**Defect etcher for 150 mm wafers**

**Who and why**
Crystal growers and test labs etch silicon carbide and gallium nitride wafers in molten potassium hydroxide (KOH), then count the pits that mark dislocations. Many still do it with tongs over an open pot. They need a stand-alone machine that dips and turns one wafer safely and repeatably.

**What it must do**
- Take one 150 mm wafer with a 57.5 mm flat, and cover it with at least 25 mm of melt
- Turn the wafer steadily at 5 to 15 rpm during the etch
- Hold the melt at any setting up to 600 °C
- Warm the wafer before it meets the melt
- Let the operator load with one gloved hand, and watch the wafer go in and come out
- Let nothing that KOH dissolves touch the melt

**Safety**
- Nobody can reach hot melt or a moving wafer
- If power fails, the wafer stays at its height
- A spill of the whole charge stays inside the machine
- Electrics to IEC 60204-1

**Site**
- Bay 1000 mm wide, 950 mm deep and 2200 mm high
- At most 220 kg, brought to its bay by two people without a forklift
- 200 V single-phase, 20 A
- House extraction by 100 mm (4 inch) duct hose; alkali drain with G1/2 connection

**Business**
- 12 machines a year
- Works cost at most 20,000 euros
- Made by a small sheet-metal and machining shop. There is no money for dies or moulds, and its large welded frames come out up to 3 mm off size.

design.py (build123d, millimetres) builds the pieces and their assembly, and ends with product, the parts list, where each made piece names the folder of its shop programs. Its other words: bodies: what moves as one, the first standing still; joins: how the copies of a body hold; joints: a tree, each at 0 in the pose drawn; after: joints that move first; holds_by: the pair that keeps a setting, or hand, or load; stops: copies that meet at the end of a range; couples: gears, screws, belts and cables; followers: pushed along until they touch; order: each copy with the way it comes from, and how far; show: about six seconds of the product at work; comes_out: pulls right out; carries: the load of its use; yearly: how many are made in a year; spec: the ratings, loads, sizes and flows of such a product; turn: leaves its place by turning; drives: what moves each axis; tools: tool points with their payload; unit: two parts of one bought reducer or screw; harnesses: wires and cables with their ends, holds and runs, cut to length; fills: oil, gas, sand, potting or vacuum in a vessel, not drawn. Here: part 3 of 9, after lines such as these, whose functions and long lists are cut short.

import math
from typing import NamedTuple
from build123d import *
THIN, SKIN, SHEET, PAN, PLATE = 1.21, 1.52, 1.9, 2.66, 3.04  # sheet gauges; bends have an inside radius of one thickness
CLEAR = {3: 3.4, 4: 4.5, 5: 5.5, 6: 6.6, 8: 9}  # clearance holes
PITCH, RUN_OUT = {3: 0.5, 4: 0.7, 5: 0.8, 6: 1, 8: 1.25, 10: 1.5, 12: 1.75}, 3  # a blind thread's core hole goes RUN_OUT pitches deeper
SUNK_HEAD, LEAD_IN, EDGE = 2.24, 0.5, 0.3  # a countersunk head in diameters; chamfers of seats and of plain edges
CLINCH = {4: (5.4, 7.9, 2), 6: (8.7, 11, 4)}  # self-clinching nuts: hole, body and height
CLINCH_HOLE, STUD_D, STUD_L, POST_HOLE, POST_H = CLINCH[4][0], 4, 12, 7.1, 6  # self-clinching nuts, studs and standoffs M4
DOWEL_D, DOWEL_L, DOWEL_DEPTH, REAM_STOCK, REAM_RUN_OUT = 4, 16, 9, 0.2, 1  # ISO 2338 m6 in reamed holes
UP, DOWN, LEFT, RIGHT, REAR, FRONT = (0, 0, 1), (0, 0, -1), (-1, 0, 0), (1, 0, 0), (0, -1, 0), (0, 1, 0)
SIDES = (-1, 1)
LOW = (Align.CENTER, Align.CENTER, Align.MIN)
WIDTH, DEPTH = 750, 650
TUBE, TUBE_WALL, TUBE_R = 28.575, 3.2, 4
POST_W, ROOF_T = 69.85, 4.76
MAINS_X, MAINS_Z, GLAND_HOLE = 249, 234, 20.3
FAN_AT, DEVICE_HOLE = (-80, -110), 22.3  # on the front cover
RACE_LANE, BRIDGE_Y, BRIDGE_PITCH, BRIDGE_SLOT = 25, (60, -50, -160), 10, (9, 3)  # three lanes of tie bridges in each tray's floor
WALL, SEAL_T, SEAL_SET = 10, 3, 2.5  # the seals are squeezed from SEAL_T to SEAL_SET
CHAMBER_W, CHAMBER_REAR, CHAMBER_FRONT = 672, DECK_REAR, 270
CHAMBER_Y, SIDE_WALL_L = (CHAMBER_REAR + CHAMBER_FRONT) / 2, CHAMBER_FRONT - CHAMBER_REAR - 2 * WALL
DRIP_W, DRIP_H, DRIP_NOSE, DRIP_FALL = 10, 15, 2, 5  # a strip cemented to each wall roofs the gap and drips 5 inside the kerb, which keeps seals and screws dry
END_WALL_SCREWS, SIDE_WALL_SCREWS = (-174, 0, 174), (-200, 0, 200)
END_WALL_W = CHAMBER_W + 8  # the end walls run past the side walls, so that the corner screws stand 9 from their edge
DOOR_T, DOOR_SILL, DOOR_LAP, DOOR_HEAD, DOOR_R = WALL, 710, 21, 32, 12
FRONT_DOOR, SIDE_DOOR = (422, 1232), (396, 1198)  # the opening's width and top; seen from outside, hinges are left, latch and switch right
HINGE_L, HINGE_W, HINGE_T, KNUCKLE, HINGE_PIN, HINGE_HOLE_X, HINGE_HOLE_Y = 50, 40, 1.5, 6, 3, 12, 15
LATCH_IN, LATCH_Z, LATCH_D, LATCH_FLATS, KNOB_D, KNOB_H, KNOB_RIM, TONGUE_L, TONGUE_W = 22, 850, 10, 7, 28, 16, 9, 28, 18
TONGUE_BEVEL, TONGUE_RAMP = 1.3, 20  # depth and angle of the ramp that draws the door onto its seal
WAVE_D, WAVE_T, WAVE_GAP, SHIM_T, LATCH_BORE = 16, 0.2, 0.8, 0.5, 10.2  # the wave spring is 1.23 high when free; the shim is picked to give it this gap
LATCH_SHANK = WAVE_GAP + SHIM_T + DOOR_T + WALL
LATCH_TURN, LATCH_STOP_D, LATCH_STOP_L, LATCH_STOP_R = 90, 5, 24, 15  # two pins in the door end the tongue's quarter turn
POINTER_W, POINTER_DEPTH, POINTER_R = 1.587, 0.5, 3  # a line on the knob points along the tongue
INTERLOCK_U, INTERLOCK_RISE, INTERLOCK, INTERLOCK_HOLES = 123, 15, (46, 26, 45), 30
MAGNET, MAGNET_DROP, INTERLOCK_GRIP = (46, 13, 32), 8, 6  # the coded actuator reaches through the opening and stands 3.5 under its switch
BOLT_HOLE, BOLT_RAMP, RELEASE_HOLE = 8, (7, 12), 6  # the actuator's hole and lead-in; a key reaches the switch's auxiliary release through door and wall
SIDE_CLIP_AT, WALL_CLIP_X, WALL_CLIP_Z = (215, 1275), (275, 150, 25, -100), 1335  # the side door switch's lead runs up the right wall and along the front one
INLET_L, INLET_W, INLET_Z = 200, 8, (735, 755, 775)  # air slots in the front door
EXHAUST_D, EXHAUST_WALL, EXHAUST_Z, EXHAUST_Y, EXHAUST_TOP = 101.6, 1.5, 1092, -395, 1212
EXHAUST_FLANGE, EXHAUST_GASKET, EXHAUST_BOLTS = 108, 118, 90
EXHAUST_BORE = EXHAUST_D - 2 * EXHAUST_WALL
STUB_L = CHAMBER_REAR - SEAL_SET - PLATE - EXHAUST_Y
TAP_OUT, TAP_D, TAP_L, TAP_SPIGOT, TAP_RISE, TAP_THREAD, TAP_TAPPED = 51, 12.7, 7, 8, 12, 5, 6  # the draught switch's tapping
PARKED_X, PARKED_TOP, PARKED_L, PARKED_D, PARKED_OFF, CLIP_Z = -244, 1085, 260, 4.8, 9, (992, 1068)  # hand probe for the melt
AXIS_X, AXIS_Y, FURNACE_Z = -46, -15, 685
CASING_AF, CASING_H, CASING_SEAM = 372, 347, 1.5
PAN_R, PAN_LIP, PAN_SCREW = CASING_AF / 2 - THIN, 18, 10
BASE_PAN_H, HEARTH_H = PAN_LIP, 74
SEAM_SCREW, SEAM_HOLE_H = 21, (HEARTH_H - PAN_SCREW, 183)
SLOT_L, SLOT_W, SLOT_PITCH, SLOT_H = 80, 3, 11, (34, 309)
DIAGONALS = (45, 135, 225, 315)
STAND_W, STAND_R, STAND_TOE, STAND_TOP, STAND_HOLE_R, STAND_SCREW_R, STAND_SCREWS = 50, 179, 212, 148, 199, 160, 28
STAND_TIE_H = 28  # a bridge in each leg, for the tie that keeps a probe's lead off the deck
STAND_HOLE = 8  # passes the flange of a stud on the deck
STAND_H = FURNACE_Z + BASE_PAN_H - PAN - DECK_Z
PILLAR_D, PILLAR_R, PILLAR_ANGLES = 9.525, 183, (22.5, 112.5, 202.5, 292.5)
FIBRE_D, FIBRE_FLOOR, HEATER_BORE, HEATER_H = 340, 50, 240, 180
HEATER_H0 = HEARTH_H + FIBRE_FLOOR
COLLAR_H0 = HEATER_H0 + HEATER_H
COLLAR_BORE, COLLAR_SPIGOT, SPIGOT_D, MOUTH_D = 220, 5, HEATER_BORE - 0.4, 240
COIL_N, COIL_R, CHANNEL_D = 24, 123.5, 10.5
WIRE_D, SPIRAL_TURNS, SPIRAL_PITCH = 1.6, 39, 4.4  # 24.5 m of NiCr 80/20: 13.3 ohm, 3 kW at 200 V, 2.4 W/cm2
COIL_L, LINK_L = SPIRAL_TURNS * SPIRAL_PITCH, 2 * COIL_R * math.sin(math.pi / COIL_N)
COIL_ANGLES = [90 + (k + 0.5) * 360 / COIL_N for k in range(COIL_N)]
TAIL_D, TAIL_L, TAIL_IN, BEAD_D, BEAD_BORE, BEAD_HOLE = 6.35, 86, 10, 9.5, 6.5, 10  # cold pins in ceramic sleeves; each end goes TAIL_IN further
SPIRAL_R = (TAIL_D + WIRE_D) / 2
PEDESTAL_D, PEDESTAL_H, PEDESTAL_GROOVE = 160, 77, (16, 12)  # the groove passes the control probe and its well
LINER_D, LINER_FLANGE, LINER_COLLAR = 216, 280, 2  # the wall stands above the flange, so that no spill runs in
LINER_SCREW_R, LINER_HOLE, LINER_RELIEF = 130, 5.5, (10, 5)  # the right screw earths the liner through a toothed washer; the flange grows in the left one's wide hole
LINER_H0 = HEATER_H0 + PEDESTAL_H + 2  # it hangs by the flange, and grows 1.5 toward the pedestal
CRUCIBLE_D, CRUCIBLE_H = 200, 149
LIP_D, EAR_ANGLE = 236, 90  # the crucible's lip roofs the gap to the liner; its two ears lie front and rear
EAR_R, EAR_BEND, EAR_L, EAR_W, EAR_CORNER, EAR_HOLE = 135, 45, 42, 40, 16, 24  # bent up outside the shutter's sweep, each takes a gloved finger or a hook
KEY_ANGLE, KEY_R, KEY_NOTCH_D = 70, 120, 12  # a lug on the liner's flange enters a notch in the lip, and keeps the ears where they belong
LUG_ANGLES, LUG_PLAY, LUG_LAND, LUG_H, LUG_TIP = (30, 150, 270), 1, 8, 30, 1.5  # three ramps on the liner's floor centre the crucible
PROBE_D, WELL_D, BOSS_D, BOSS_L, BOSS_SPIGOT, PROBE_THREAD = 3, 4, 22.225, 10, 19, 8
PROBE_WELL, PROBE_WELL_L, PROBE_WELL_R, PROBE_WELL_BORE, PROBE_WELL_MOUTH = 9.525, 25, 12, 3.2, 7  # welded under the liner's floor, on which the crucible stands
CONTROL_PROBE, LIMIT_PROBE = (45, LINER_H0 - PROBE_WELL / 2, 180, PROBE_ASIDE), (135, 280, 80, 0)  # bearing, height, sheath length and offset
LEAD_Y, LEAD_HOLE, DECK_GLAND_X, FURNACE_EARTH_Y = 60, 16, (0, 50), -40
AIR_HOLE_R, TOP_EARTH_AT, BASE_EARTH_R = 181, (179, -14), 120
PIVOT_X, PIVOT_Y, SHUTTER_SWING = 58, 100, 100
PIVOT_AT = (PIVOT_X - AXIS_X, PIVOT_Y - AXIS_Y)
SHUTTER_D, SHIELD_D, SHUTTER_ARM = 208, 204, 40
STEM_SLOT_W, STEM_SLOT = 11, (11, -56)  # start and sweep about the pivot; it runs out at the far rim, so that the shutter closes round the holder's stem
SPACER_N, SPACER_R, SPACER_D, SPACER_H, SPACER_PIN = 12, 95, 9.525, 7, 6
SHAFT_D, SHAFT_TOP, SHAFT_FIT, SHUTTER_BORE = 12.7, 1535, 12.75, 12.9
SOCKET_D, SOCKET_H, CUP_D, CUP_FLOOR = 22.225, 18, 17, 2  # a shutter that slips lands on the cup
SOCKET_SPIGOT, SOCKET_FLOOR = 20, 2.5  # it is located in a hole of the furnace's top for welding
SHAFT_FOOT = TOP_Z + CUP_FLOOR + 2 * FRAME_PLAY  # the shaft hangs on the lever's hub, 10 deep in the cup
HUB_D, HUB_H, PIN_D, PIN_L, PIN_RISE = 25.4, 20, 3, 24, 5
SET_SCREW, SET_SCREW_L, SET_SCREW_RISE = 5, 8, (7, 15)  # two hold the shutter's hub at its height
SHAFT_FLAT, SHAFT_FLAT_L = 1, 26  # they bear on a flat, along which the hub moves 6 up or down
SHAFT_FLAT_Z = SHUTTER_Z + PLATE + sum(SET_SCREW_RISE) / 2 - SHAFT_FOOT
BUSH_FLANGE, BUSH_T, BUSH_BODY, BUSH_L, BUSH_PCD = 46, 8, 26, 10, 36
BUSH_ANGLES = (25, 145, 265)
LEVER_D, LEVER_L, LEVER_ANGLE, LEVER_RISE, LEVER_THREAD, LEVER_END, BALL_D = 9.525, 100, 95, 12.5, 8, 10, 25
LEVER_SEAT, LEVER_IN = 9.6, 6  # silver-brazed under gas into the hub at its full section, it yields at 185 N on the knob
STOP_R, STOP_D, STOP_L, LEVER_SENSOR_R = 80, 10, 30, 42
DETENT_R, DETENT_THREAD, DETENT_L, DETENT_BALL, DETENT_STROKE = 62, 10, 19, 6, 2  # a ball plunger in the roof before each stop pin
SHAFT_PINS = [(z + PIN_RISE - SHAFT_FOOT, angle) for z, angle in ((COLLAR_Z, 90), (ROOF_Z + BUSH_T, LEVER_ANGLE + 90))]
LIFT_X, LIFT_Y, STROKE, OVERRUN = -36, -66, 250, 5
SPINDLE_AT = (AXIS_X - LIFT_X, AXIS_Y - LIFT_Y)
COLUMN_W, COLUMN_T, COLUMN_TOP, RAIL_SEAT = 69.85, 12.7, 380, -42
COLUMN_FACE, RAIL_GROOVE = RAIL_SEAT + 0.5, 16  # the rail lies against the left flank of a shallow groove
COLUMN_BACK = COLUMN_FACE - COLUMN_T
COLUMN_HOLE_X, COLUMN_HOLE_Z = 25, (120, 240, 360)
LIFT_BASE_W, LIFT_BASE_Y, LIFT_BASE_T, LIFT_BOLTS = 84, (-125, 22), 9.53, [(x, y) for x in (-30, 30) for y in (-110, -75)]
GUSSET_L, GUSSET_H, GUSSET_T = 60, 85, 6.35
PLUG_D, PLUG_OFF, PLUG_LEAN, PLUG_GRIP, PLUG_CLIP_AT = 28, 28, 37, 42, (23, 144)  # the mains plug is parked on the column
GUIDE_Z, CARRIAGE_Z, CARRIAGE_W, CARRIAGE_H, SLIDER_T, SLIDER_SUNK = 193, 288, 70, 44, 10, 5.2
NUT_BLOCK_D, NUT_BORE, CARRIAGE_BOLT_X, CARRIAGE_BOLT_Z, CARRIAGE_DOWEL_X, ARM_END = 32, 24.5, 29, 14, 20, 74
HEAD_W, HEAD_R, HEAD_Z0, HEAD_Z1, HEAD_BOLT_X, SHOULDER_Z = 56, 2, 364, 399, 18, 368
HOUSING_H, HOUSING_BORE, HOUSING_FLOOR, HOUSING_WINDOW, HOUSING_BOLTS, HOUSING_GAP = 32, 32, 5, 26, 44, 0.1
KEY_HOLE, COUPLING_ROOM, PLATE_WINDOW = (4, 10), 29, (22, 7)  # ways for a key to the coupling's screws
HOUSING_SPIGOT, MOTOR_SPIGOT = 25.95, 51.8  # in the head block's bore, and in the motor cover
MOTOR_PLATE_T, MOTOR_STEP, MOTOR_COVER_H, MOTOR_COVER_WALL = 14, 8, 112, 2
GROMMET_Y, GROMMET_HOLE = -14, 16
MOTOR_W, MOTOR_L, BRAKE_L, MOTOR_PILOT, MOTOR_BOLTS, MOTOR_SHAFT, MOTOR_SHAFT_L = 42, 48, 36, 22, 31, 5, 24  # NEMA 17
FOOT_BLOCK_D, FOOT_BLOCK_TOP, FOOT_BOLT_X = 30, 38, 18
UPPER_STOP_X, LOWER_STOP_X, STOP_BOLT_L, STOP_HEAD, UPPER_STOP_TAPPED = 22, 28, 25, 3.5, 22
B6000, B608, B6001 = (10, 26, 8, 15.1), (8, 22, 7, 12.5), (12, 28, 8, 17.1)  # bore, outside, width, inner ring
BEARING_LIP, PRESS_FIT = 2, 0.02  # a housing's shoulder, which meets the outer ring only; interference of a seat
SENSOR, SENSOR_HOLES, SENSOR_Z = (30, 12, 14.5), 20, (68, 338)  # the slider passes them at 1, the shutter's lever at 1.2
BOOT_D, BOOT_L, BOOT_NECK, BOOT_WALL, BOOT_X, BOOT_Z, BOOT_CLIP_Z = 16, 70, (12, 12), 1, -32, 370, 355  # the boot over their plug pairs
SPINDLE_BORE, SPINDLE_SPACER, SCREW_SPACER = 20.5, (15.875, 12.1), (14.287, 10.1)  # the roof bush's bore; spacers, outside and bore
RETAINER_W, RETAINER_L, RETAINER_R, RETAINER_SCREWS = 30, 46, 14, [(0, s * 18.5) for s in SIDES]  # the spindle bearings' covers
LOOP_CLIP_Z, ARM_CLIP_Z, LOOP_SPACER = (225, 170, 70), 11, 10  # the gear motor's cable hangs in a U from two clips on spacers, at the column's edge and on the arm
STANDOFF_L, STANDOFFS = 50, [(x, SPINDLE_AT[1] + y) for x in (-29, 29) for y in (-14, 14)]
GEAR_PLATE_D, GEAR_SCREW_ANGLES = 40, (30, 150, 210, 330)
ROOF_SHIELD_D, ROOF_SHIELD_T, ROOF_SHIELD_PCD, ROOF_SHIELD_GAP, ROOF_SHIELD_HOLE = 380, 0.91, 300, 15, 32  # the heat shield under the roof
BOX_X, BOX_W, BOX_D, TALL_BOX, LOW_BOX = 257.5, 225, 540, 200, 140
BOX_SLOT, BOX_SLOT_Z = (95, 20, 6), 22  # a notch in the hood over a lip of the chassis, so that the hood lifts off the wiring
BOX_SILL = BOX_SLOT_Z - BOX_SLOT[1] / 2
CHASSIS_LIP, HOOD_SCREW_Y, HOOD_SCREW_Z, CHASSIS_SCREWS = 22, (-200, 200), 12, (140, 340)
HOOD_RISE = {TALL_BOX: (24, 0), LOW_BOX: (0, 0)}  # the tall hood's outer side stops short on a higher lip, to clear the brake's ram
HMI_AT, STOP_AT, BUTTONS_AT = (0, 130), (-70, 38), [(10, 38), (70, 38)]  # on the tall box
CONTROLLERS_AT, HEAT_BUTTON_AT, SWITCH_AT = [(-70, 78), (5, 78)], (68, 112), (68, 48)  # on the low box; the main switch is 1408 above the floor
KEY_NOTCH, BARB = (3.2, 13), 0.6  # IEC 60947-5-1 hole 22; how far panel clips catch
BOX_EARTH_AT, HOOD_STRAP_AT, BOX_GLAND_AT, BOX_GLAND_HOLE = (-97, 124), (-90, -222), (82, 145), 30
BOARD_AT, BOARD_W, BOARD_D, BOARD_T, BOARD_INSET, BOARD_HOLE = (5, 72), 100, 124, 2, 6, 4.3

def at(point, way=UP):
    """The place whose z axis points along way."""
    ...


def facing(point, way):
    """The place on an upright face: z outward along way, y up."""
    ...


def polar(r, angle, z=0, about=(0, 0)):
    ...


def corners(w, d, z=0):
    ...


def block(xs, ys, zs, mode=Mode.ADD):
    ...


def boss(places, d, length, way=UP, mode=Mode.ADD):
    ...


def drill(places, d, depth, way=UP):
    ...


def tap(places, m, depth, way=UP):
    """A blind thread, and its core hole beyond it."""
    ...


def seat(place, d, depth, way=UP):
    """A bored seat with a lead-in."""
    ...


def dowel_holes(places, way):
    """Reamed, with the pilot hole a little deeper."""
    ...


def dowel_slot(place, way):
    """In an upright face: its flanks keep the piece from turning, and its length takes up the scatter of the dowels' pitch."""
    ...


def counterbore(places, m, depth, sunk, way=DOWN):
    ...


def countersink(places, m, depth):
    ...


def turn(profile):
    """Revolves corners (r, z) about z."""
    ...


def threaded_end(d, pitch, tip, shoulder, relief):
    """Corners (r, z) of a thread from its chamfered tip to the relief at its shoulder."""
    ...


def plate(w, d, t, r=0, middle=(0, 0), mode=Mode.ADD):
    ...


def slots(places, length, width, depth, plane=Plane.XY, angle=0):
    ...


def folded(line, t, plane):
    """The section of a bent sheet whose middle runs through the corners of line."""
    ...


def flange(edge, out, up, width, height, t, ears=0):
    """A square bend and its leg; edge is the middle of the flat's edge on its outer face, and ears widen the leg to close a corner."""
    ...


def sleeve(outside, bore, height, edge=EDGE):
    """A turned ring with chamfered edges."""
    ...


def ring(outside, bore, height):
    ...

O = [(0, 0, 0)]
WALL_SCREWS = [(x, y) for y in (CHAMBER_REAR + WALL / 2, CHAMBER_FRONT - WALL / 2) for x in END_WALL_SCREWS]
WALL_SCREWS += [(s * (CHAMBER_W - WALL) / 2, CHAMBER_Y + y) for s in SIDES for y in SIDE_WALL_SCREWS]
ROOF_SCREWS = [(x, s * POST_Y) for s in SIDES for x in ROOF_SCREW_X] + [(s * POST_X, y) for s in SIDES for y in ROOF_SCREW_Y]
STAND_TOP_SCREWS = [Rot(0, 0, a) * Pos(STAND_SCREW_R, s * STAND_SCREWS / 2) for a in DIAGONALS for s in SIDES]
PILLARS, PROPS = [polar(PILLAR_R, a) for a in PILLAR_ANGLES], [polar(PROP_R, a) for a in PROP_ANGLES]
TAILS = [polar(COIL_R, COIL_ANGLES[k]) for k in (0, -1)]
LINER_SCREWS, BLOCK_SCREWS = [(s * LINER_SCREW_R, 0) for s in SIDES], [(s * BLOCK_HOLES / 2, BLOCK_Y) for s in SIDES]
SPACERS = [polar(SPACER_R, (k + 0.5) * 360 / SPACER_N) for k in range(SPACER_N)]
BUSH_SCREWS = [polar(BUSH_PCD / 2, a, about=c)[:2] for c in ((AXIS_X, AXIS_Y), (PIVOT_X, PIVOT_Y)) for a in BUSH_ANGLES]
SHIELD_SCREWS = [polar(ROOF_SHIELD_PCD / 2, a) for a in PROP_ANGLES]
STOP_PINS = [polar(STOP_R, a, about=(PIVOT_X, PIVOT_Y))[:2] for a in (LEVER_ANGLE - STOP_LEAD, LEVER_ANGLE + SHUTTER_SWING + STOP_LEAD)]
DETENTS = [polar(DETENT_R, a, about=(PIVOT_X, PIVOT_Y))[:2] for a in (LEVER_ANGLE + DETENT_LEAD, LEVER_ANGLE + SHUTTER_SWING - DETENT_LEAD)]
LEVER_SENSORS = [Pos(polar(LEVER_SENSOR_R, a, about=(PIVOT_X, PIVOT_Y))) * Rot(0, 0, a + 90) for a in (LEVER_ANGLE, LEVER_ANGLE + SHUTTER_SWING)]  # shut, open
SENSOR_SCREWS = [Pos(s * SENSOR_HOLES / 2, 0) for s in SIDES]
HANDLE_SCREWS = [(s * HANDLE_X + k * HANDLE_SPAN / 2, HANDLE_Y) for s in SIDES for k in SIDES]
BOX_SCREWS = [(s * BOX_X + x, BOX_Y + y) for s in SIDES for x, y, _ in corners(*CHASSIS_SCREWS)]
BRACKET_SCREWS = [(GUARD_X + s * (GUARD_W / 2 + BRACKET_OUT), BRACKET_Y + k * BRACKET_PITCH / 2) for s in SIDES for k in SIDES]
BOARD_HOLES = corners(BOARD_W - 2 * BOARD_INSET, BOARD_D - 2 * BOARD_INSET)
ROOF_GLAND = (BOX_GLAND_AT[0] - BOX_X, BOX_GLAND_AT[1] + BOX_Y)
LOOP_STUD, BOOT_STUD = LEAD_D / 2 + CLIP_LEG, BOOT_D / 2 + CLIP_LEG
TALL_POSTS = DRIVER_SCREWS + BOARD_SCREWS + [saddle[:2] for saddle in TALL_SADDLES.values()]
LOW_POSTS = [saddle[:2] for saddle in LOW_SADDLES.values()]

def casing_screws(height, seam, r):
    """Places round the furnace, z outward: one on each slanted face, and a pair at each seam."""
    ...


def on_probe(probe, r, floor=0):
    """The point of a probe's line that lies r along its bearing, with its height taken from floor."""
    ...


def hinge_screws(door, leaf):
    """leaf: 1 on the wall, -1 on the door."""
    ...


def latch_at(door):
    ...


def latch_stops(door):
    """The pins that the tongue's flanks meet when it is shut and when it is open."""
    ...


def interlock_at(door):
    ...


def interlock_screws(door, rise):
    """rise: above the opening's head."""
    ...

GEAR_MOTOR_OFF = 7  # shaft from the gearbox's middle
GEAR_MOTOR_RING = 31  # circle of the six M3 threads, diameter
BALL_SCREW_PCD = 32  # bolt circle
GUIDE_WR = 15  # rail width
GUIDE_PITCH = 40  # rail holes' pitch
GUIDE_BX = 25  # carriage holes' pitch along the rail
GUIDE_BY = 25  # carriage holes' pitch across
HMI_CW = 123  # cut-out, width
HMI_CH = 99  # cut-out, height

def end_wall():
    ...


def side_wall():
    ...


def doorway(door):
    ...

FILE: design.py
def make_front_wall():
    with BuildPart() as p:
        end_wall()
        doorway(FRONT_DOOR)
        drill([(-PARKED_X - PARKED_OFF, z) for z in CLIP_Z], 3, WALL)
        drill([(-x, WALL_CLIP_Z - LOOP_STUD) for x in WALL_CLIP_X], 4, WALL)
    return p.part


def make_left_wall():
    with BuildPart() as p:
        side_wall()
    return p.part


def make_right_wall():
    with BuildPart() as p:
        side_wall()
        doorway(SIDE_DOOR)
        drill([(SIDE_CLIP_AT[0] + LOOP_STUD, SIDE_CLIP_AT[1])], 4, WALL)
    return p.part


DRIP_SECTION = [(0, DRIP_FALL), (DRIP_W, 0), (DRIP_W, DRIP_NOSE), (0, DRIP_H)]  # top and underside both fall toward the nose


def drip_strip(length):
    """Along x, mitred, with its back on y = 0 and its nose on z = 0."""
    with BuildPart() as p:
        with BuildSketch(Plane.YZ):
            Polygon(*DRIP_SECTION, align=None)
        extrude(amount=length / 2, both=True)
        for s in SIDES:
            split(bisect_by=Plane(origin=(s * length / 2, 0, 0), z_dir=(-s, -1, 0)))
    return p.part


def make_end_drip_strip():
    return drip_strip(CHAMBER_W - 2 * WALL)


def make_side_drip_strip():
    return drip_strip(SIDE_WALL_L)


def seal_strip(length, screws):
    with BuildPart() as p:
        plate(length, WALL, SEAL_T)
        drill([(u, 0) for u in screws], CLEAR[5], SEAL_T)
    return p.part


def make_end_seal():
    return seal_strip(END_WALL_W, END_WALL_SCREWS)


def make_side_seal():
    return seal_strip(SIDE_WALL_L, SIDE_WALL_SCREWS)


def door_leaf(door):
    plate(door[0] + 2 * DOOR_LAP, door[1] - DOOR_SILL + 2 * DOOR_HEAD, DOOR_T, DOOR_R, (0, (door[1] + DOOR_SILL) / 2))
    drill(hinge_screws(door, -1) + interlock_screws(door, -MAGNET_DROP), 4, DOOR_T)
    drill([latch_at(door)], LATCH_BORE, DOOR_T)
    drill(latch_stops(door), LATCH_STOP_D, DOOR_T)
    drill([interlock_at(door)], RELEASE_HOLE, DOOR_T)


def make_front_door():
    with BuildPart() as p:
        door_leaf(FRONT_DOOR)
        slots([(0, z) for z in INLET_Z], INLET_L, INLET_W, DOOR_T)
    return p.part


def make_side_door():
    with BuildPart() as p:
        door_leaf(SIDE_DOOR)
    return p.part


def make_hinge_packer():
    with BuildPart() as p:
        plate(HINGE_W / 2 - 2, HINGE_L, DOOR_T, 2, (HINGE_HOLE_X, 0))
        drill([(HINGE_HOLE_X, s * HINGE_HOLE_Y) for s in SIDES], CLEAR[4], DOOR_T)
    return p.part


def make_magnet_packer():
    with BuildPart() as p:
        plate(*MAGNET[:2], WALL, 2)
        drill([(s * INTERLOCK_HOLES / 2, 0) for s in SIDES], CLEAR[4], WALL)
    return p.part


def make_latch_knob():
    """The shank passes door and sleeve; two flats at its end carry the tongue. The rim is knurled."""
    end, r, neck = 0.2 - LATCH_SHANK - PLATE, KNOB_D / 2, KNOB_H - KNOB_RIM
    with BuildPart() as p:
        turn([(0, end), (LATCH_D / 2, end), (LATCH_D / 2, 0), (r - 3, 0), (r - 3, neck - 3), (r, neck), (r, KNOB_H), (0, KNOB_H)])
        chamfer(p.edges().filter_by(GeomType.CIRCLE).sort_by(Axis.Z)[-1], 1)
        chamfer(p.edges().filter_by(GeomType.CIRCLE).sort_by(Axis.Z)[0], EDGE)
        for s in SIDES:
            block((-LATCH_D, LATCH_D), (s * LATCH_FLATS / 2, s * LATCH_D), (end, -LATCH_SHANK), Mode.SUBTRACT)
        tap([(0, 0, end)], 4, 9)
        slots([(POINTER_R + r / 2, 0)], r + POINTER_W, POINTER_W, -POINTER_DEPTH, Plane.XY.offset(KNOB_H))
    return p.part


def make_latch_sleeve():
    return sleeve(TONGUE_W, LATCH_BORE, WALL)


def make_latch_tongue():
    with BuildPart() as p:
        with BuildSketch():
            SlotCenterPoint((TONGUE_L / 2, 0), (0, 0), TONGUE_W)
        extrude(amount=PLATE - TONGUE_BEVEL)
        extrude(p.faces().sort_by(Axis.Z)[-1], amount=TONGUE_BEVEL, taper=90 - TONGUE_RAMP)
        with BuildSketch():
            Circle(LATCH_D / 2 + 0.1)
            Rectangle(2 * LATCH_D, LATCH_FLATS + 0.2, mode=Mode.INTERSECT)
        extrude(amount=PLATE, mode=Mode.SUBTRACT)
    return p.part


def exhaust_plate(size, t):
    with BuildPart() as p:
        plate(size, size, t, 8)
        Hole(EXHAUST_BORE / 2)
        drill(corners(EXHAUST_BOLTS, EXHAUST_BOLTS), CLEAR[5], t)
    return p.part


def make_exhaust_gasket():
    return exhaust_plate(EXHAUST_GASKET, SEAL_T)


def make_exhaust_flange():
    return exhaust_plate(EXHAUST_FLANGE, PLATE)


def mitred_pipe(length):
    """Square at z = 0 and mitred at length, with its long side toward -y."""
    Cylinder(EXHAUST_D / 2, length + EXHAUST_D, align=LOW)
    Hole(EXHAUST_BORE / 2)
    split(bisect_by=Plane(origin=(0, 0, length), z_dir=(0, 1, 1)), keep=Keep.BOTTOM)


def make_exhaust_stub():
    with BuildPart() as p:
        mitred_pipe(STUB_L)
        drill([(0, 0, TAP_OUT)], TAP_SPIGOT, EXHAUST_D, REAR)
    return p.part


def make_exhaust_riser():  # takes a 4 inch duct hose
    with BuildPart() as p:
        mitred_pipe(EXHAUST_TOP - EXHAUST_Z)
    return p.part


def make_tap_boss():
    """Its spigot stands above the pipe's floor, so that no condensate runs into the tube."""
    with BuildPart() as p:
        boss(O, TAP_D, TAP_L)
        boss(O, TAP_SPIGOT - 0.1, TAP_RISE, DOWN)
        Hole((TAP_THREAD - PITCH[TAP_THREAD]) / 2)
        drill([(0, 0, TAP_L)], TAP_THREAD, TAP_TAPPED, DOWN)
    return p.part


# ---- Furnace
def furnace_pan():
    """An octagon, its top on z = 0, with eight lips folded down that take the casing's clinch nuts."""
    flat = PAN_R - 2 * PAN
    with BuildSketch() as octagon:
        RegularPolygon(flat, 8, major_radius=False, rotation=22.5)
    extrude(octagon.sketch, amount=-PAN)
    for a in range(0, 360, 45):
        flange(polar(flat, a), polar(1, a), DOWN, 2 * flat * math.tan(math.radians(22.5)) - 2, PAN_LIP, PAN)
    with Locations(*casing_screws(0, True, PAN_R)):
        Hole(CLINCH_HOLE / 2, PAN)


def make_furnace_base():
    with BuildPart() as p:
        furnace_pan()
        drill(PROPS + [place.position for place in STAND_TOP_SCREWS], CLEAR[5], PAN, DOWN)
        drill(BLOCK_SCREWS, CLINCH_HOLE, PAN, DOWN)
        drill([(0, LEAD_Y)], LEAD_HOLE, PAN, DOWN)
    return p.part


def make_hearth():
    with BuildPart() as p:
        furnace_pan()
        countersink(PROPS, 4, PAN)
        drill(PILLARS, CLEAR[5], PAN, DOWN)
        drill(TAILS, BEAD_HOLE, PAN, DOWN)
        drill([polar(AIR_HOLE_R, a + 45) for a in PILLAR_ANGLES], LEAD_HOLE, PAN, DOWN)  # cooling air rises through these
    return p.part


def make_furnace_top():
    with BuildPart() as p:
        furnace_pan()
        countersink(PILLARS, 4, PAN)
        drill(O, MOUTH_D, PAN, DOWN)
        drill([PIVOT_AT], SOCKET_SPIGOT, PAN, DOWN)
        drill(LINER_SCREWS, CLINCH_HOLE, PAN, DOWN)
    return p.part


def make_furnace_leg():
    t = PAN
    with BuildPart() as p:
        line = [(STAND_TOE, t / 2), (STAND_R - t / 2, t / 2), (STAND_R - t / 2, STAND_H - t / 2), (STAND_TOP, STAND_H - t / 2)]
        extrude(folded(line, t, Plane.XZ), amount=STAND_W / 2, both=True)
        drill([(STAND_HOLE_R, 0)], STAND_HOLE, t)
        slots([(0, STAND_TIE_H + s * BRIDGE_PITCH / 2) for s in SIDES], *BRIDGE_SLOT, -t, Plane.YZ.offset(STAND_R))
        drill([(STAND_SCREW_R, s * STAND_SCREWS / 2, STAND_H) for s in SIDES], CLEAR[5], t, DOWN)
    return p.part


def pillar(length):
    with BuildPart() as p:
        boss(O, PILLAR_D, length)
        chamfer(p.edges().filter_by(GeomType.CIRCLE), EDGE)
        tap(O, 5, 10)
        tap([(0, 0, length)], 4, 10, DOWN)
    return p.part


def make_hearth_pillar():
    return pillar(HEARTH_H - PAN - BASE_PAN_H)


def make_top_pillar():
    return pillar(CASING_H - PAN - HEARTH_H)


def casing_half(side, probe):
    r = (CASING_AF - THIN) / 2
    k = r * math.tan(math.radians(22.5))
    line = [(side * x, y) for x, y in ((CASING_SEAM / 2, -r), (k, -r), (r, -k), (r, k), (k, r), (CASING_SEAM / 2, r))]
    screws = [place for h, seam in ((BASE_PAN_H, True), (HEARTH_H, False), (CASING_H, True)) for place in casing_screws(h, seam, r)]
    with BuildPart() as p:
        extrude(folded(line, THIN, Plane.XY), amount=CASING_H, dir=UP)
        for a in (90 - side * 45, 270 + side * 45):
            vents = [(0, h + n * SLOT_PITCH) for h in SLOT_H for n in (-1, 0, 1)]
            slots(vents, SLOT_L, SLOT_W, 2 * THIN, Plane(facing(polar(r - THIN, a), polar(1, a))))
        with Locations(*[place for place in screws if side * place.position.X > 0]):
            Hole(CLEAR[4] / 2, THIN)
        drill([(side * SEAM_SCREW, -CASING_AF / 2, h) for h in SEAM_HOLE_H], CLEAR[4], CASING_AF, FRONT)
        drill([on_probe(probe, 0)], BOSS_SPIGOT + 0.2, CASING_AF, polar(1, probe[0]))
    return p.part


def make_left_casing():
    return casing_half(-1, LIMIT_PROBE)


def make_right_casing():
    return casing_half(1, CONTROL_PROBE)


def make_probe_boss():
    """M8 x 1; its spigot locates it in the casing for welding."""
    with BuildPart() as p:
        boss(O, BOSS_D, BOSS_L)
        boss(O, BOSS_SPIGOT, THIN, DOWN)
        Hole(PROBE_THREAD / 2)
        ends = p.edges().filter_by(GeomType.CIRCLE).group_by(Axis.Z)
        chamfer(ends[0] + ends[-1], EDGE)
    return p.part


def make_bottom_insulation():
    with BuildPart() as p:
        boss(O, FIBRE_D, FIBRE_FLOOR)
        drill(TAILS, BEAD_HOLE, FIBRE_FLOOR)
    return p.part


def make_heater_shell():
    """The coil lies in channels that open toward the bore."""
    with BuildPart() as p:
        with BuildSketch():
            Circle(FIBRE_D / 2)
            Circle(HEATER_BORE / 2, mode=Mode.SUBTRACT)
            with PolarLocations(COIL_R, COIL_N, COIL_ANGLES[0]):
                Circle(CHANNEL_D / 2, mode=Mode.SUBTRACT)
        extrude(amount=HEATER_H)
        for probe in (CONTROL_PROBE, LIMIT_PROBE):
            drill([on_probe(probe, 0, HEATER_H0)], WELL_D, FIBRE_D, polar(1, probe[0]))
    return p.part


def make_heating_coil():
    """One spiral, stretched up one channel and down the next, and pulled straight between them."""
    edge, link_r = WIRE_D / 2 + 0.1, COIL_R * math.cos(math.pi / COIL_N) - SPIRAL_R
    with BuildPart() as p:
        with BuildSketch():
            with PolarLocations(COIL_R, COIL_N, COIL_ANGLES[0]):
                Circle(SPIRAL_R + WIRE_D / 2)
                Circle(SPIRAL_R - WIRE_D / 2, mode=Mode.SUBTRACT)
        extrude(amount=COIL_L + 2 * edge)
        with Locations(*[Rot(0, 0, a + 180 / COIL_N) * at((link_r, 0, edge + COIL_L * (k % 2)), FRONT) for k, a in enumerate(COIL_ANGLES[:-1], 1)]):
            Cylinder(WIRE_D / 2, LINK_L - 2)
    return p.part


def make_cold_pin():
    """Welded into an end spiral, and thick enough to stay cool on its way to the terminal."""
    with BuildPart() as p:
        boss(O, TAIL_D, TAIL_L + 2 * TAIL_IN)
        chamfer(p.edges().filter_by(GeomType.CIRCLE), LEAD_IN)
    return p.part


def make_top_insulation():
    height = CASING_H - PAN - COLLAR_H0
    with BuildPart() as p:
        boss(O, FIBRE_D, height)
        boss(O, SPIGOT_D, COLLAR_SPIGOT, DOWN)
        Hole(COLLAR_BORE / 2)
        drill([(x, y, height) for x, y in LINER_SCREWS], *LINER_RELIEF, DOWN)
    return p.part


def make_pedestal():
    with BuildPart() as p:
        boss(O, PEDESTAL_D, PEDESTAL_H)
        with BuildSketch(Plane.XY.offset(PEDESTAL_H)):
            with Locations(on_probe(CONTROL_PROBE, 0)[:2]):
                Rectangle(PEDESTAL_D, PEDESTAL_GROOVE[0], rotation=CONTROL_PROBE[0])
        extrude(amount=-PEDESTAL_GROOVE[1], mode=Mode.SUBTRACT)
    return p.part


def make_liner_floor():
    return ring(LINER_D, 0, SHEET)


def make_liner_wall():
    return ring(LINER_D, LINER_D - 2 * SKIN, CASING_H + LINER_COLLAR - LINER_H0)


def make_liner_flange():
    with BuildPart() as p:
        add(ring(LINER_FLANGE, LINER_D, SHEET))
        for screw, d in zip(LINER_SCREWS, (LINER_HOLE, CLEAR[4])):
            drill([screw], d, SHEET)
    return p.part


def make_probe_well():
    """Holds the control probe's tip two sheets of metal from the melt."""
    with BuildPart() as p:
        plate(PROBE_WELL, PROBE_WELL, PROBE_WELL_L)
        with Locations((0, 0, PROBE_WELL_L)):
            CounterSinkHole(PROBE_WELL_BORE / 2, PROBE_WELL_MOUTH / 2, PROBE_WELL_L, 90)
    return p.part


def make_centring_lug():
    """x runs inward from the liner's wall, y up from its floor."""
    reach = (LINER_D - CRUCIBLE_D) / 2 - SKIN - LUG_PLAY
    with BuildPart() as p:
        with BuildSketch():
            Polygon((0, 0), (reach, 0), (reach, LUG_LAND), (LUG_TIP, LUG_H), (0, LUG_H), align=None)
        extrude(amount=SHEET)
    return p.part


def make_crucible_floor():
    return ring(CRUCIBLE_D, 0, SHEET)


def make_crucible_wall():
    return ring(CRUCIBLE_D, CRUCIBLE_D - 2 * SHEET, CRUCIBLE_H - 2 * SHEET)


def make_crucible_lip():
    t = SHEET
    ear = [(EAR_R, t / 2), polar(EAR_L, EAR_BEND, about=(EAR_R, t / 2))[:2]]
    with BuildPart() as p:
        extrude(folded([*((-x, z) for x, z in ear[::-1]), *ear], t, Plane.XZ), amount=EAR_W / 2, both=True)
        fillet(p.edges().filter_by(GeomType.LINE).group_by(SortBy.LENGTH)[0], EAR_CORNER)
        boss(O, LIP_D, t)
        drill(O, CRUCIBLE_D - 2 * t, t)
        drill([polar(s * LIP_D / 2, KEY_ANGLE - EAR_ANGLE) for s in SIDES], KEY_NOTCH_D, t)
        with Locations(*[Rot(0, 0, a) * Pos(EAR_R, 0, t / 2) * Rot(0, -EAR_BEND, 0) * Pos(EAR_L - EAR_W / 2, 0) for a in (0, 180)]):
            Hole(EAR_HOLE / 2, t)
    return p.part


# ---- Shutter
def shutter_holes(t):
    drill(SPACERS, SPACER_PIN + 0.2, t)
    bearing = math.degrees(math.atan2(-PIVOT_AT[1], -PIVOT_AT[0]))
    with BuildSketch() as slot:  # passes the holder's stem, or the melt probe
        with BuildLine(mode=Mode.PRIVATE):
            path = CenterArc(PIVOT_AT, math.hypot(*PIVOT_AT), bearing + STEM_SLOT[0], STEM_SLOT[1])
        SlotArc(path, STEM_SLOT_W)
    extrude(slot.sketch, amount=t, dir=UP, mode=Mode.SUBTRACT)


def make_shutter_plate():
    with BuildPart() as p:
        with BuildSketch():
            Circle(SHUTTER_D / 2)
            SlotCenterPoint((PIVOT_AT[0] / 2, PIVOT_AT[1] / 2), PIVOT_AT, SHUTTER_ARM)
        extrude(amount=PLATE)
        shutter_holes(PLATE)
        drill([PIVOT_AT], SHAFT_D + 0.3, PLATE)
    return p.part


def make_shutter_shield():
    with BuildPart() as p:
        boss(O, SHIELD_D, THIN)
        shutter_holes(THIN)
    return p.part


def make_shutter_spacer():
    with BuildPart() as p:
        boss(O, SPACER_PIN, THIN + SPACER_H + PLATE)
        boss([(0, 0, THIN)], SPACER_D, SPACER_H)
    return p.part


def make_shutter_hub():
    with BuildPart() as p:
        add(sleeve(HUB_D, SHAFT_FIT, HUB_H))
        drill([(0, 0, z) for z in SET_SCREW_RISE], SET_SCREW, HUB_D, FRONT)
    return p.part


def make_shutter_collar():
    with BuildPart() as p:
        add(sleeve(HUB_D, SHAFT_FIT, HUB_H))
        drill([(0, -HUB_D, PIN_RISE)], PIN_D, 2 * HUB_D, FRONT)
    return p.part


def make_lever_hub():
    with BuildPart() as p:
        add(make_shutter_collar())
        drill([(0, 0, LEVER_RISE)], LEVER_SEAT, HUB_D, RIGHT)
    return p.part

def make_shutter_shaft():
    with BuildPart() as p:
        boss(O, SHAFT_D, SHAFT_TOP - SHAFT_FOOT)
        chamfer(p.edges().filter_by(GeomType.CIRCLE), 1)
        for z, angle in SHAFT_PINS:
            drill([polar(-SHAFT_D, angle, z)], PIN_D, 2 * SHAFT_D, polar(1, angle))
        block((-SHAFT_D, SHAFT_D), (SHAFT_D / 2 - SHAFT_FLAT, SHAFT_D), [SHAFT_FLAT_Z + s * SHAFT_FLAT_L / 2 for s in SIDES], Mode.SUBTRACT)
    return p.part


def make_shutter_socket():
    with BuildPart() as p:
        boss(O, SOCKET_D, SOCKET_H)
        boss(O, SOCKET_SPIGOT - 0.2, SOCKET_FLOOR, DOWN)
        ends = p.edges().filter_by(GeomType.CIRCLE).group_by(Axis.Z)
        chamfer(ends[0] + ends[-1], EDGE)
        seat((0, 0, SOCKET_H), CUP_D, SOCKET_H, DOWN)
    return p.part


def make_shutter_cup():
    """A graphite bush for the shaft's foot, which runs dry on the hot furnace top."""
    with BuildPart() as p:
        boss(O, CUP_D + 0.05, SOCKET_H)
        chamfer(p.edges().filter_by(GeomType.CIRCLE), LEAD_IN)
        seat((0, 0, SOCKET_H), SHUTTER_BORE, SOCKET_H - CUP_FLOOR, DOWN)
    return p.part


def make_shutter_lever():
    """Along z from the hub's surface, with a thread for the knob."""
    r, length = LEVER_D / 2, LEVER_L - HUB_D / 2
    tip = length + LEVER_END
    with BuildPart() as p:
        turn([(0, -LEVER_IN), (r - EDGE, -LEVER_IN), (r, EDGE - LEVER_IN), (r, length), *threaded_end(LEVER_THREAD, PITCH[LEVER_THREAD], tip, length, 2)[::-1], (0, tip)])
    return p.part


def roof_bush(bore):
    r, body, rim = bore / 2, BUSH_BODY / 2 - 0.1, BUSH_FLANGE / 2
    turn([(r, LEAD_IN - BUSH_L), (r + LEAD_IN, -BUSH_L), (body - LEAD_IN, -BUSH_L), (body, LEAD_IN - BUSH_L), (body, 0), (rim, 0),
          (rim, BUSH_T - LEAD_IN), (rim - LEAD_IN, BUSH_T), (r + LEAD_IN, BUSH_T), (r, BUSH_T - LEAD_IN)])
    drill([polar(BUSH_PCD / 2, a) for a in BUSH_ANGLES], CLEAR[4], BUSH_T)


def make_shutter_bush():
    with BuildPart() as p:
        roof_bush(SHUTTER_BORE)
        drill([(0, 0, BUSH_T)], SHAFT_D + 3.3, 2.6, DOWN)  # for an O-ring 12 x 2, which seals the shaft and damps its swing
    return p.part


def make_spindle_bush():
    with BuildPart() as p:
        roof_bush(SPINDLE_BORE)
    return p.part


# ---- Roof and boxes
def make_roof():
    with BuildPart() as p:
        plate(WIDTH, DEPTH, ROOF_T, TUBE_R)
        countersink([(x, y, ROOF_T) for x, y in ROOF_SCREWS + WALL_SCREWS], 5, ROOF_T)
        drill([(AXIS_X, AXIS_Y), (PIVOT_X, PIVOT_Y)], BUSH_BODY, ROOF_T)
        drill(BUSH_SCREWS + BOX_SCREWS + BRACKET_SCREWS, 4, ROOF_T)
        drill([(AXIS_X + x, AXIS_Y + y) for x, y, _ in SHIELD_SCREWS], 4, ROOF_T)
        drill([(LIFT_X + x, LIFT_Y + y) for x, y in LIFT_BOLTS], CLINCH[6][0], ROOF_T)
        drill(HANDLE_SCREWS, CLEAR[6], ROOF_T)
        drill(STOP_PINS, STOP_D, ROOF_T)
        drill([ROOF_GLAND], GLAND_HOLE, ROOF_T)
        drill(DETENTS, DETENT_THREAD, ROOF_T)
        drill([(sensor * place).position for sensor in LEVER_SENSORS for place in SENSOR_SCREWS], 3, ROOF_T)
    return p.part


def make_roof_shield():
    """Hangs on spacers over the open crucible, and keeps its radiation and splashes from the painted roof and the lift."""
    with BuildPart() as p:
        boss(O, ROOF_SHIELD_D, ROOF_SHIELD_T)
        drill([*O, PIVOT_AT], ROOF_SHIELD_HOLE, ROOF_SHIELD_T)
        drill(SHIELD_SCREWS, CLEAR[4], ROOF_SHIELD_T)
    return p.part


def box_hood(height):
    t = THIN
    w, d = BOX_W - 4 * t, BOX_D - 3 * t
    rear = 2 * t - BOX_D / 2
    with BuildPart() as p:
        block((-w / 2, w / 2), (rear, rear + d), (height - t, height))
        for s, rise in zip(SIDES, HOOD_RISE[height]):
            flange((s * w / 2, rear + d / 2, height), (s, 0, 0), DOWN, d, height - rise, t, t - 0.2)
            drill([(s * BOX_W / 2, y, HOOD_SCREW_Z + rise) for y in HOOD_SCREW_Y], CLEAR[4], t, (-s, 0, 0))
        flange((0, rear, height), REAR, DOWN, w, height, t, 2 * t)
        with BuildSketch(Plane.XZ.offset(BOX_D / 2)):
            RectangleRounded(BOX_SLOT[0], 2 * (BOX_SILL + BOX_SLOT[1]), BOX_SLOT[2])
        extrude(amount=-t, mode=Mode.SUBTRACT)
    return p.part


def make_tall_hood():
    return box_hood(TALL_BOX)


def make_low_hood():
    return box_hood(LOW_BOX)


BOX_FACE = facing((0, BOX_D / 2, 0), FRONT)


def chassis(height):
    """Floor, front panel, two lips for the hood, and the sill of the cable slot."""
    t = SHEET
    w, rear, front = BOX_W - 2 * THIN - 4 * t, 2 * t - BOX_D / 2, BOX_D / 2 - 2 * t
    block((-w / 2, w / 2), (rear, front), (0, t))
    for s, rise in zip(SIDES, HOOD_RISE[height]):
        flange((s * w / 2, 0, 0), (s, 0, 0), UP, front - rear, CHASSIS_LIP + rise, t)
        drill([(s * BOX_W / 2, y, HOOD_SCREW_Z + rise) for y in HOOD_SCREW_Y], CLINCH_HOLE, THIN + t, (-s, 0, 0))
    flange((0, front, 0), FRONT, UP, w, height - THIN - 0.5, t, 2 * t - 0.5)
    flange((0, rear, 0), REAR, UP, BOX_SLOT[0] - 1, BOX_SILL, t)
    drill(corners(*CHASSIS_SCREWS), CLEAR[4], t)


def make_tall_chassis():
    with BuildPart() as p:
        chassis(TALL_BOX)
        drill(TALL_POSTS, POST_HOLE, SHEET)
        drill([BOX_GLAND_AT], BOX_GLAND_HOLE, SHEET)
        with BuildSketch(Plane(BOX_FACE)):
            with Locations(HMI_AT):
                Rectangle(HMI_CW, HMI_CH)
            with Locations(STOP_AT, *BUTTONS_AT):
                Circle(DEVICE_HOLE / 2)
            with Locations(*BUTTONS_AT):
                Rectangle(*KEY_NOTCH, align=(Align.CENTER, Align.MIN))
        extrude(amount=-SHEET, mode=Mode.SUBTRACT)
    return p.part


def make_low_chassis():
    with BuildPart() as p:
        chassis(LOW_BOX)
        drill(LOW_POSTS, POST_HOLE, SHEET)
        with BuildSketch(Plane(BOX_FACE)):
            with Locations(*CONTROLLERS_AT):
                Rectangle(45, 45)
            with Locations(HEAT_BUTTON_AT, SWITCH_AT):
                Circle(DEVICE_HOLE / 2)
                Rectangle(*KEY_NOTCH, align=(Align.CENTER, Align.MIN))
        extrude(amount=-SHEET, mode=Mode.SUBTRACT)
    return p.part


def make_interface_board():
    """The bare board; it is fitted with the blocks of BOARD_TERMINALS, two fuses, the buzzer and a lamp for each sensor."""
    with BuildPart() as p:
        plate(BOARD_W, BOARD_D, BOARD_T)
        drill(BOARD_HOLES, BOARD_HOLE, BOARD_T)
    return p.part


# ---- Lift: the origin is on the ball screw's axis
GUIDE_HOLES = [GUIDE_Z + k * GUIDE_PITCH for k in range(-4, 5)]
HEAD_BOLTS, HEAD_DOWEL = [(s * HEAD_BOLT_X, COLUMN_FACE - COLUMN_T / 2) for s in SIDES], (0, COLUMN_FACE - COLUMN_T / 2, COLUMN_TOP)
SLIDER_DOWELS, ARM_DOWELS = ([(s * CARRIAGE_DOWEL_X, face * NUT_BLOCK_D / 2, 0) for s in SIDES] for face in SIDES)
ARM_CLIP_SCREW, EDGE_CLIP_SCREWS = (CARRIAGE_W / 2, SPINDLE_AT[1], ARM_CLIP_Z), [(COLUMN_W / 2, COLUMN_FACE - COLUMN_T / 2, z) for z in LOOP_CLIP_Z]
NUT_SCREWS = [polar(BALL_SCREW_PCD / 2, a, -CARRIAGE_H / 2) for a in DIAGONALS]
CARRIAGE_BOLTS = [(x, z) for x, z, _ in corners(2 * CARRIAGE_BOLT_X, 2 * CARRIAGE_BOLT_Z)]
LIFT_SENSORS = [Plane((COLUMN_HOLE_X, COLUMN_FACE, z), x_dir=UP, z_dir=FRONT).location for z in SENSOR_Z]
GEAR_MOTOR_SEAT = Pos(*SPINDLE_AT, PLATE) * Rot(0, 0, -90) * Rot(180, 0, 0)
GEAR_SCREWS = [tuple((GEAR_MOTOR_SEAT * Pos(polar(GEAR_MOTOR_RING / 2, a, PLATE, (0, -GEAR_MOTOR_OFF)))).position) for a in GEAR_SCREW_ANGLES]


def make_lift_base():
    with BuildPart() as p:
        plate(LIFT_BASE_W, LIFT_BASE_Y[1] - LIFT_BASE_Y[0], LIFT_BASE_T, 5, (0, sum(LIFT_BASE_Y) / 2))
        drill(LIFT_BOLTS, CLEAR[6], LIFT_BASE_T)
        drill([(s * FOOT_BOLT_X, 0) for s in SIDES], 5, LIFT_BASE_T)
    return p.part


def make_lift_column():
    with BuildPart() as p:
        block((-COLUMN_W / 2, COLUMN_W / 2), (COLUMN_BACK, COLUMN_FACE), (LIFT_BASE_T, COLUMN_TOP))
        block((-GUIDE_WR / 2, RAIL_GROOVE - GUIDE_WR / 2), (RAIL_SEAT, COLUMN_FACE), (LIFT_BASE_T, COLUMN_TOP), Mode.SUBTRACT)
        tap([(0, RAIL_SEAT, z) for z in GUIDE_HOLES], 3, 6, REAR)
        tap([(sensor * screw).position for sensor in LIFT_SENSORS for screw in SENSOR_SCREWS], 3, 6, REAR)
        drill([(s * COLUMN_HOLE_X, COLUMN_FACE, z) for s in SIDES for z in COLUMN_HOLE_Z], CLEAR[3], COLUMN_T, REAR)  # for cable ties
        tap([(x, y, COLUMN_TOP) for x, y in HEAD_BOLTS], 5, 11, DOWN)
        dowel_holes([HEAD_DOWEL], DOWN)
        drill([(PLUG_CLIP_AT[0], COLUMN_BACK, PLUG_CLIP_AT[1])], 3, COLUMN_T, FRONT)
        tap(EDGE_CLIP_SCREWS, 4, 10, LEFT)
        tap([(BOOT_X + BOOT_STUD, COLUMN_BACK, BOOT_CLIP_Z)], 4, 8, FRONT)
    return p.part


def make_lift_gusset():
    with BuildPart() as p:
        with BuildSketch(Plane.YZ):
            Polygon((0, 0), (0, GUSSET_H), (-8, GUSSET_H), (-GUSSET_L, 8), (-GUSSET_L, 0), align=None)
        extrude(amount=GUSSET_T / 2, both=True)
    return p.part


def make_head_block():
    """Holds the screw's two fixed bearings against a lip; its step and a dowel locate it on the column."""
    with BuildPart() as p:
        block((-HEAD_W / 2, HEAD_W / 2), (COLUMN_BACK, HEAD_W / 2), (HEAD_Z0, HEAD_Z1))
        block((-HEAD_W, HEAD_W), (COLUMN_BACK, COLUMN_FACE), (HEAD_Z0, COLUMN_TOP), Mode.SUBTRACT)
        drill([(0, 0, HEAD_Z0)], B6000[1] - 2 * BEARING_LIP, HEAD_Z1 - HEAD_Z0)
        seat((0, 0, HEAD_Z1), B6000[1], HEAD_Z1 - SHOULDER_Z, DOWN)  # 6000 bearings, H7
        counterbore([(x, y, HEAD_Z1) for x, y in HEAD_BOLTS], 5, HEAD_Z1 - COLUMN_TOP, 5.5)
        dowel_holes([HEAD_DOWEL], UP)
        tap(corners(HOUSING_BOLTS, HOUSING_BOLTS, HEAD_Z1), 4, 11, DOWN)
        tap([(UPPER_STOP_X, 0, HEAD_Z0)], 5, UPPER_STOP_TAPPED)
    return p.part


def make_coupling_housing():
    """Its spigot clamps the bearings' outer rings, while its body stays HOUSING_GAP off the head block."""
    with BuildPart() as p:
        with BuildSketch(Plane.XY.offset(HOUSING_H)):
            RectangleRounded(HEAD_W, HEAD_W, HEAD_R)
        extrude(amount=HOUSING_GAP - HOUSING_H)
        boss([(0, 0, SHOULDER_Z + 2 * B6000[2] - HEAD_Z1)], HOUSING_SPIGOT, HOUSING_H)
        chamfer(p.edges().sort_by(Axis.Z)[0], EDGE)
        Hole(B6000[1] / 2 - BEARING_LIP)
        drill([(0, 0, HOUSING_FLOOR)], HOUSING_BORE, HOUSING_H)
        drill(corners(HOUSING_BOLTS, HOUSING_BOLTS), CLEAR[4], HOUSING_H)
        block((-HOUSING_WINDOW / 2, HOUSING_WINDOW / 2), (0, HEAD_W), (HOUSING_FLOOR, HOUSING_H), Mode.SUBTRACT)
        drill([(0, 0, KEY_HOLE[1])], KEY_HOLE[0], HEAD_W, REAR)
    return p.part


def make_motor_plate():  # NEMA 17
    top = MOTOR_PLATE_T + MOTOR_STEP
    with BuildPart() as p:
        plate(HEAD_W, HEAD_W, MOTOR_PLATE_T, HEAD_R)
        boss(O, MOTOR_SPIGOT, top)
        seat((0, 0, top), MOTOR_PILOT, top, DOWN)  # H7
        drill(O, COUPLING_ROOM, MOTOR_PLATE_T)
        counterbore(corners(MOTOR_BOLTS, MOTOR_BOLTS), 3, top, 10, UP)
        drill(corners(HOUSING_BOLTS, HOUSING_BOLTS), CLEAR[4], MOTOR_PLATE_T)
        block((-PLATE_WINDOW[0] / 2, PLATE_WINDOW[0] / 2), (0, HEAD_W), (0, PLATE_WINDOW[1]), Mode.SUBTRACT)
        for s in SIDES:
            tap([(s * HEAD_W / 2, 0, top - MOTOR_STEP / 2)], 3, 10, (-s, 0, 0))
    return p.part


def make_motor_cover():
    w = MOTOR_COVER_WALL
    with BuildPart() as p:
        plate(HEAD_W, HEAD_W, MOTOR_COVER_H, HEAD_R)
        plate(HEAD_W - 2 * w, HEAD_W - 2 * w, MOTOR_COVER_H - w, mode=Mode.SUBTRACT)
        drill([(-HEAD_W / 2, 0, MOTOR_STEP / 2)], CLEAR[3], HEAD_W, RIGHT)
        drill([(0, GROMMET_Y, MOTOR_COVER_H)], GROMMET_HOLE, w, DOWN)
    return p.part


def make_foot_block():
    """The screw's floating bearing slides in its bore."""
    with BuildPart() as p:
        block((-CARRIAGE_W / 2, CARRIAGE_W / 2), (-FOOT_BLOCK_D / 2, FOOT_BLOCK_D / 2), (LIFT_BASE_T, FOOT_BLOCK_TOP))
        drill(O, B608[1] - 2 * BEARING_LIP, FOOT_BLOCK_TOP)
        seat((0, 0, FOOT_BLOCK_TOP), B608[1], B608[2] + 0.3, DOWN)  # 608 bearing, H7
        counterbore([(s * FOOT_BOLT_X, 0, FOOT_BLOCK_TOP) for s in SIDES], 5, FOOT_BLOCK_TOP, 6)
        tap([(LOWER_STOP_X, 0, FOOT_BLOCK_TOP)], 5, 15, DOWN)
    return p.part


def make_slider():
    y = -NUT_BLOCK_D / 2
    with BuildPart() as p:
        block((-CARRIAGE_W / 2, CARRIAGE_W / 2), (y - SLIDER_T, y), (-CARRIAGE_H / 2, CARRIAGE_H / 2))
        counterbore([(x, y, z) for x, z, _ in corners(GUIDE_BY, GUIDE_BX)], 3, SLIDER_T, SLIDER_SUNK, REAR)
        drill(SLIDER_DOWELS, DOWEL_D, SLIDER_T, REAR)
        drill([(x, y, z) for x, z in CARRIAGE_BOLTS], 4, SLIDER_T, REAR)
    return p.part


def make_nut_block():
    with BuildPart() as p:
        Box(CARRIAGE_W, NUT_BLOCK_D, CARRIAGE_H)
        Hole(NUT_BORE / 2)  # the nut finds its place before it is tightened
        tap(NUT_SCREWS, 4, 10)
        counterbore([(x, NUT_BLOCK_D / 2, z) for x, z in CARRIAGE_BOLTS], 4, NUT_BLOCK_D, 5, REAR)
        tap([(s * CARRIAGE_BOLT_X, NUT_BLOCK_D / 2, 0) for s in SIDES], 5, 14, REAR)
        drill(ARM_DOWELS, DOWEL_D, NUT_BLOCK_D, REAR)
        dowel_slot(SLIDER_DOWELS[1], FRONT)
    return p.part


def make_spindle_arm():
    with BuildPart() as p:
        block((-CARRIAGE_W / 2, CARRIAGE_W / 2), (NUT_BLOCK_D / 2, ARM_END), (-CARRIAGE_H / 2, CARRIAGE_H / 2))
        for s in SIDES:
            seat((*SPINDLE_AT, s * CARRIAGE_H / 2), B6001[1] - PRESS_FIT, CARRIAGE_H, (0, 0, -s))  # 6001 bearings, N7
            tap([(SPINDLE_AT[0], SPINDLE_AT[1] + y, s * CARRIAGE_H / 2) for _, y in RETAINER_SCREWS], 3, 6, (0, 0, -s))
        drill([(s * CARRIAGE_BOLT_X, ARM_END, 0) for s in SIDES], CLEAR[5], ARM_END, REAR)
        dowel_holes(ARM_DOWELS, FRONT)
        dowel_slot(ARM_DOWELS[1], FRONT)
        tap([(x, y, CARRIAGE_H / 2) for x, y in STANDOFFS], 4, 10, DOWN)
        tap([ARM_CLIP_SCREW], 4, 10, LEFT)
    return p.part


def make_bearing_cover():
    """Holds a spindle bearing's outer ring in the arm."""
    with BuildPart() as p:
        plate(RETAINER_W, RETAINER_L, SHEET, RETAINER_R)
        drill(O, B6001[1] - 2 * BEARING_LIP, SHEET)
        drill(RETAINER_SCREWS, CLEAR[3], SHEET)
    return p.part
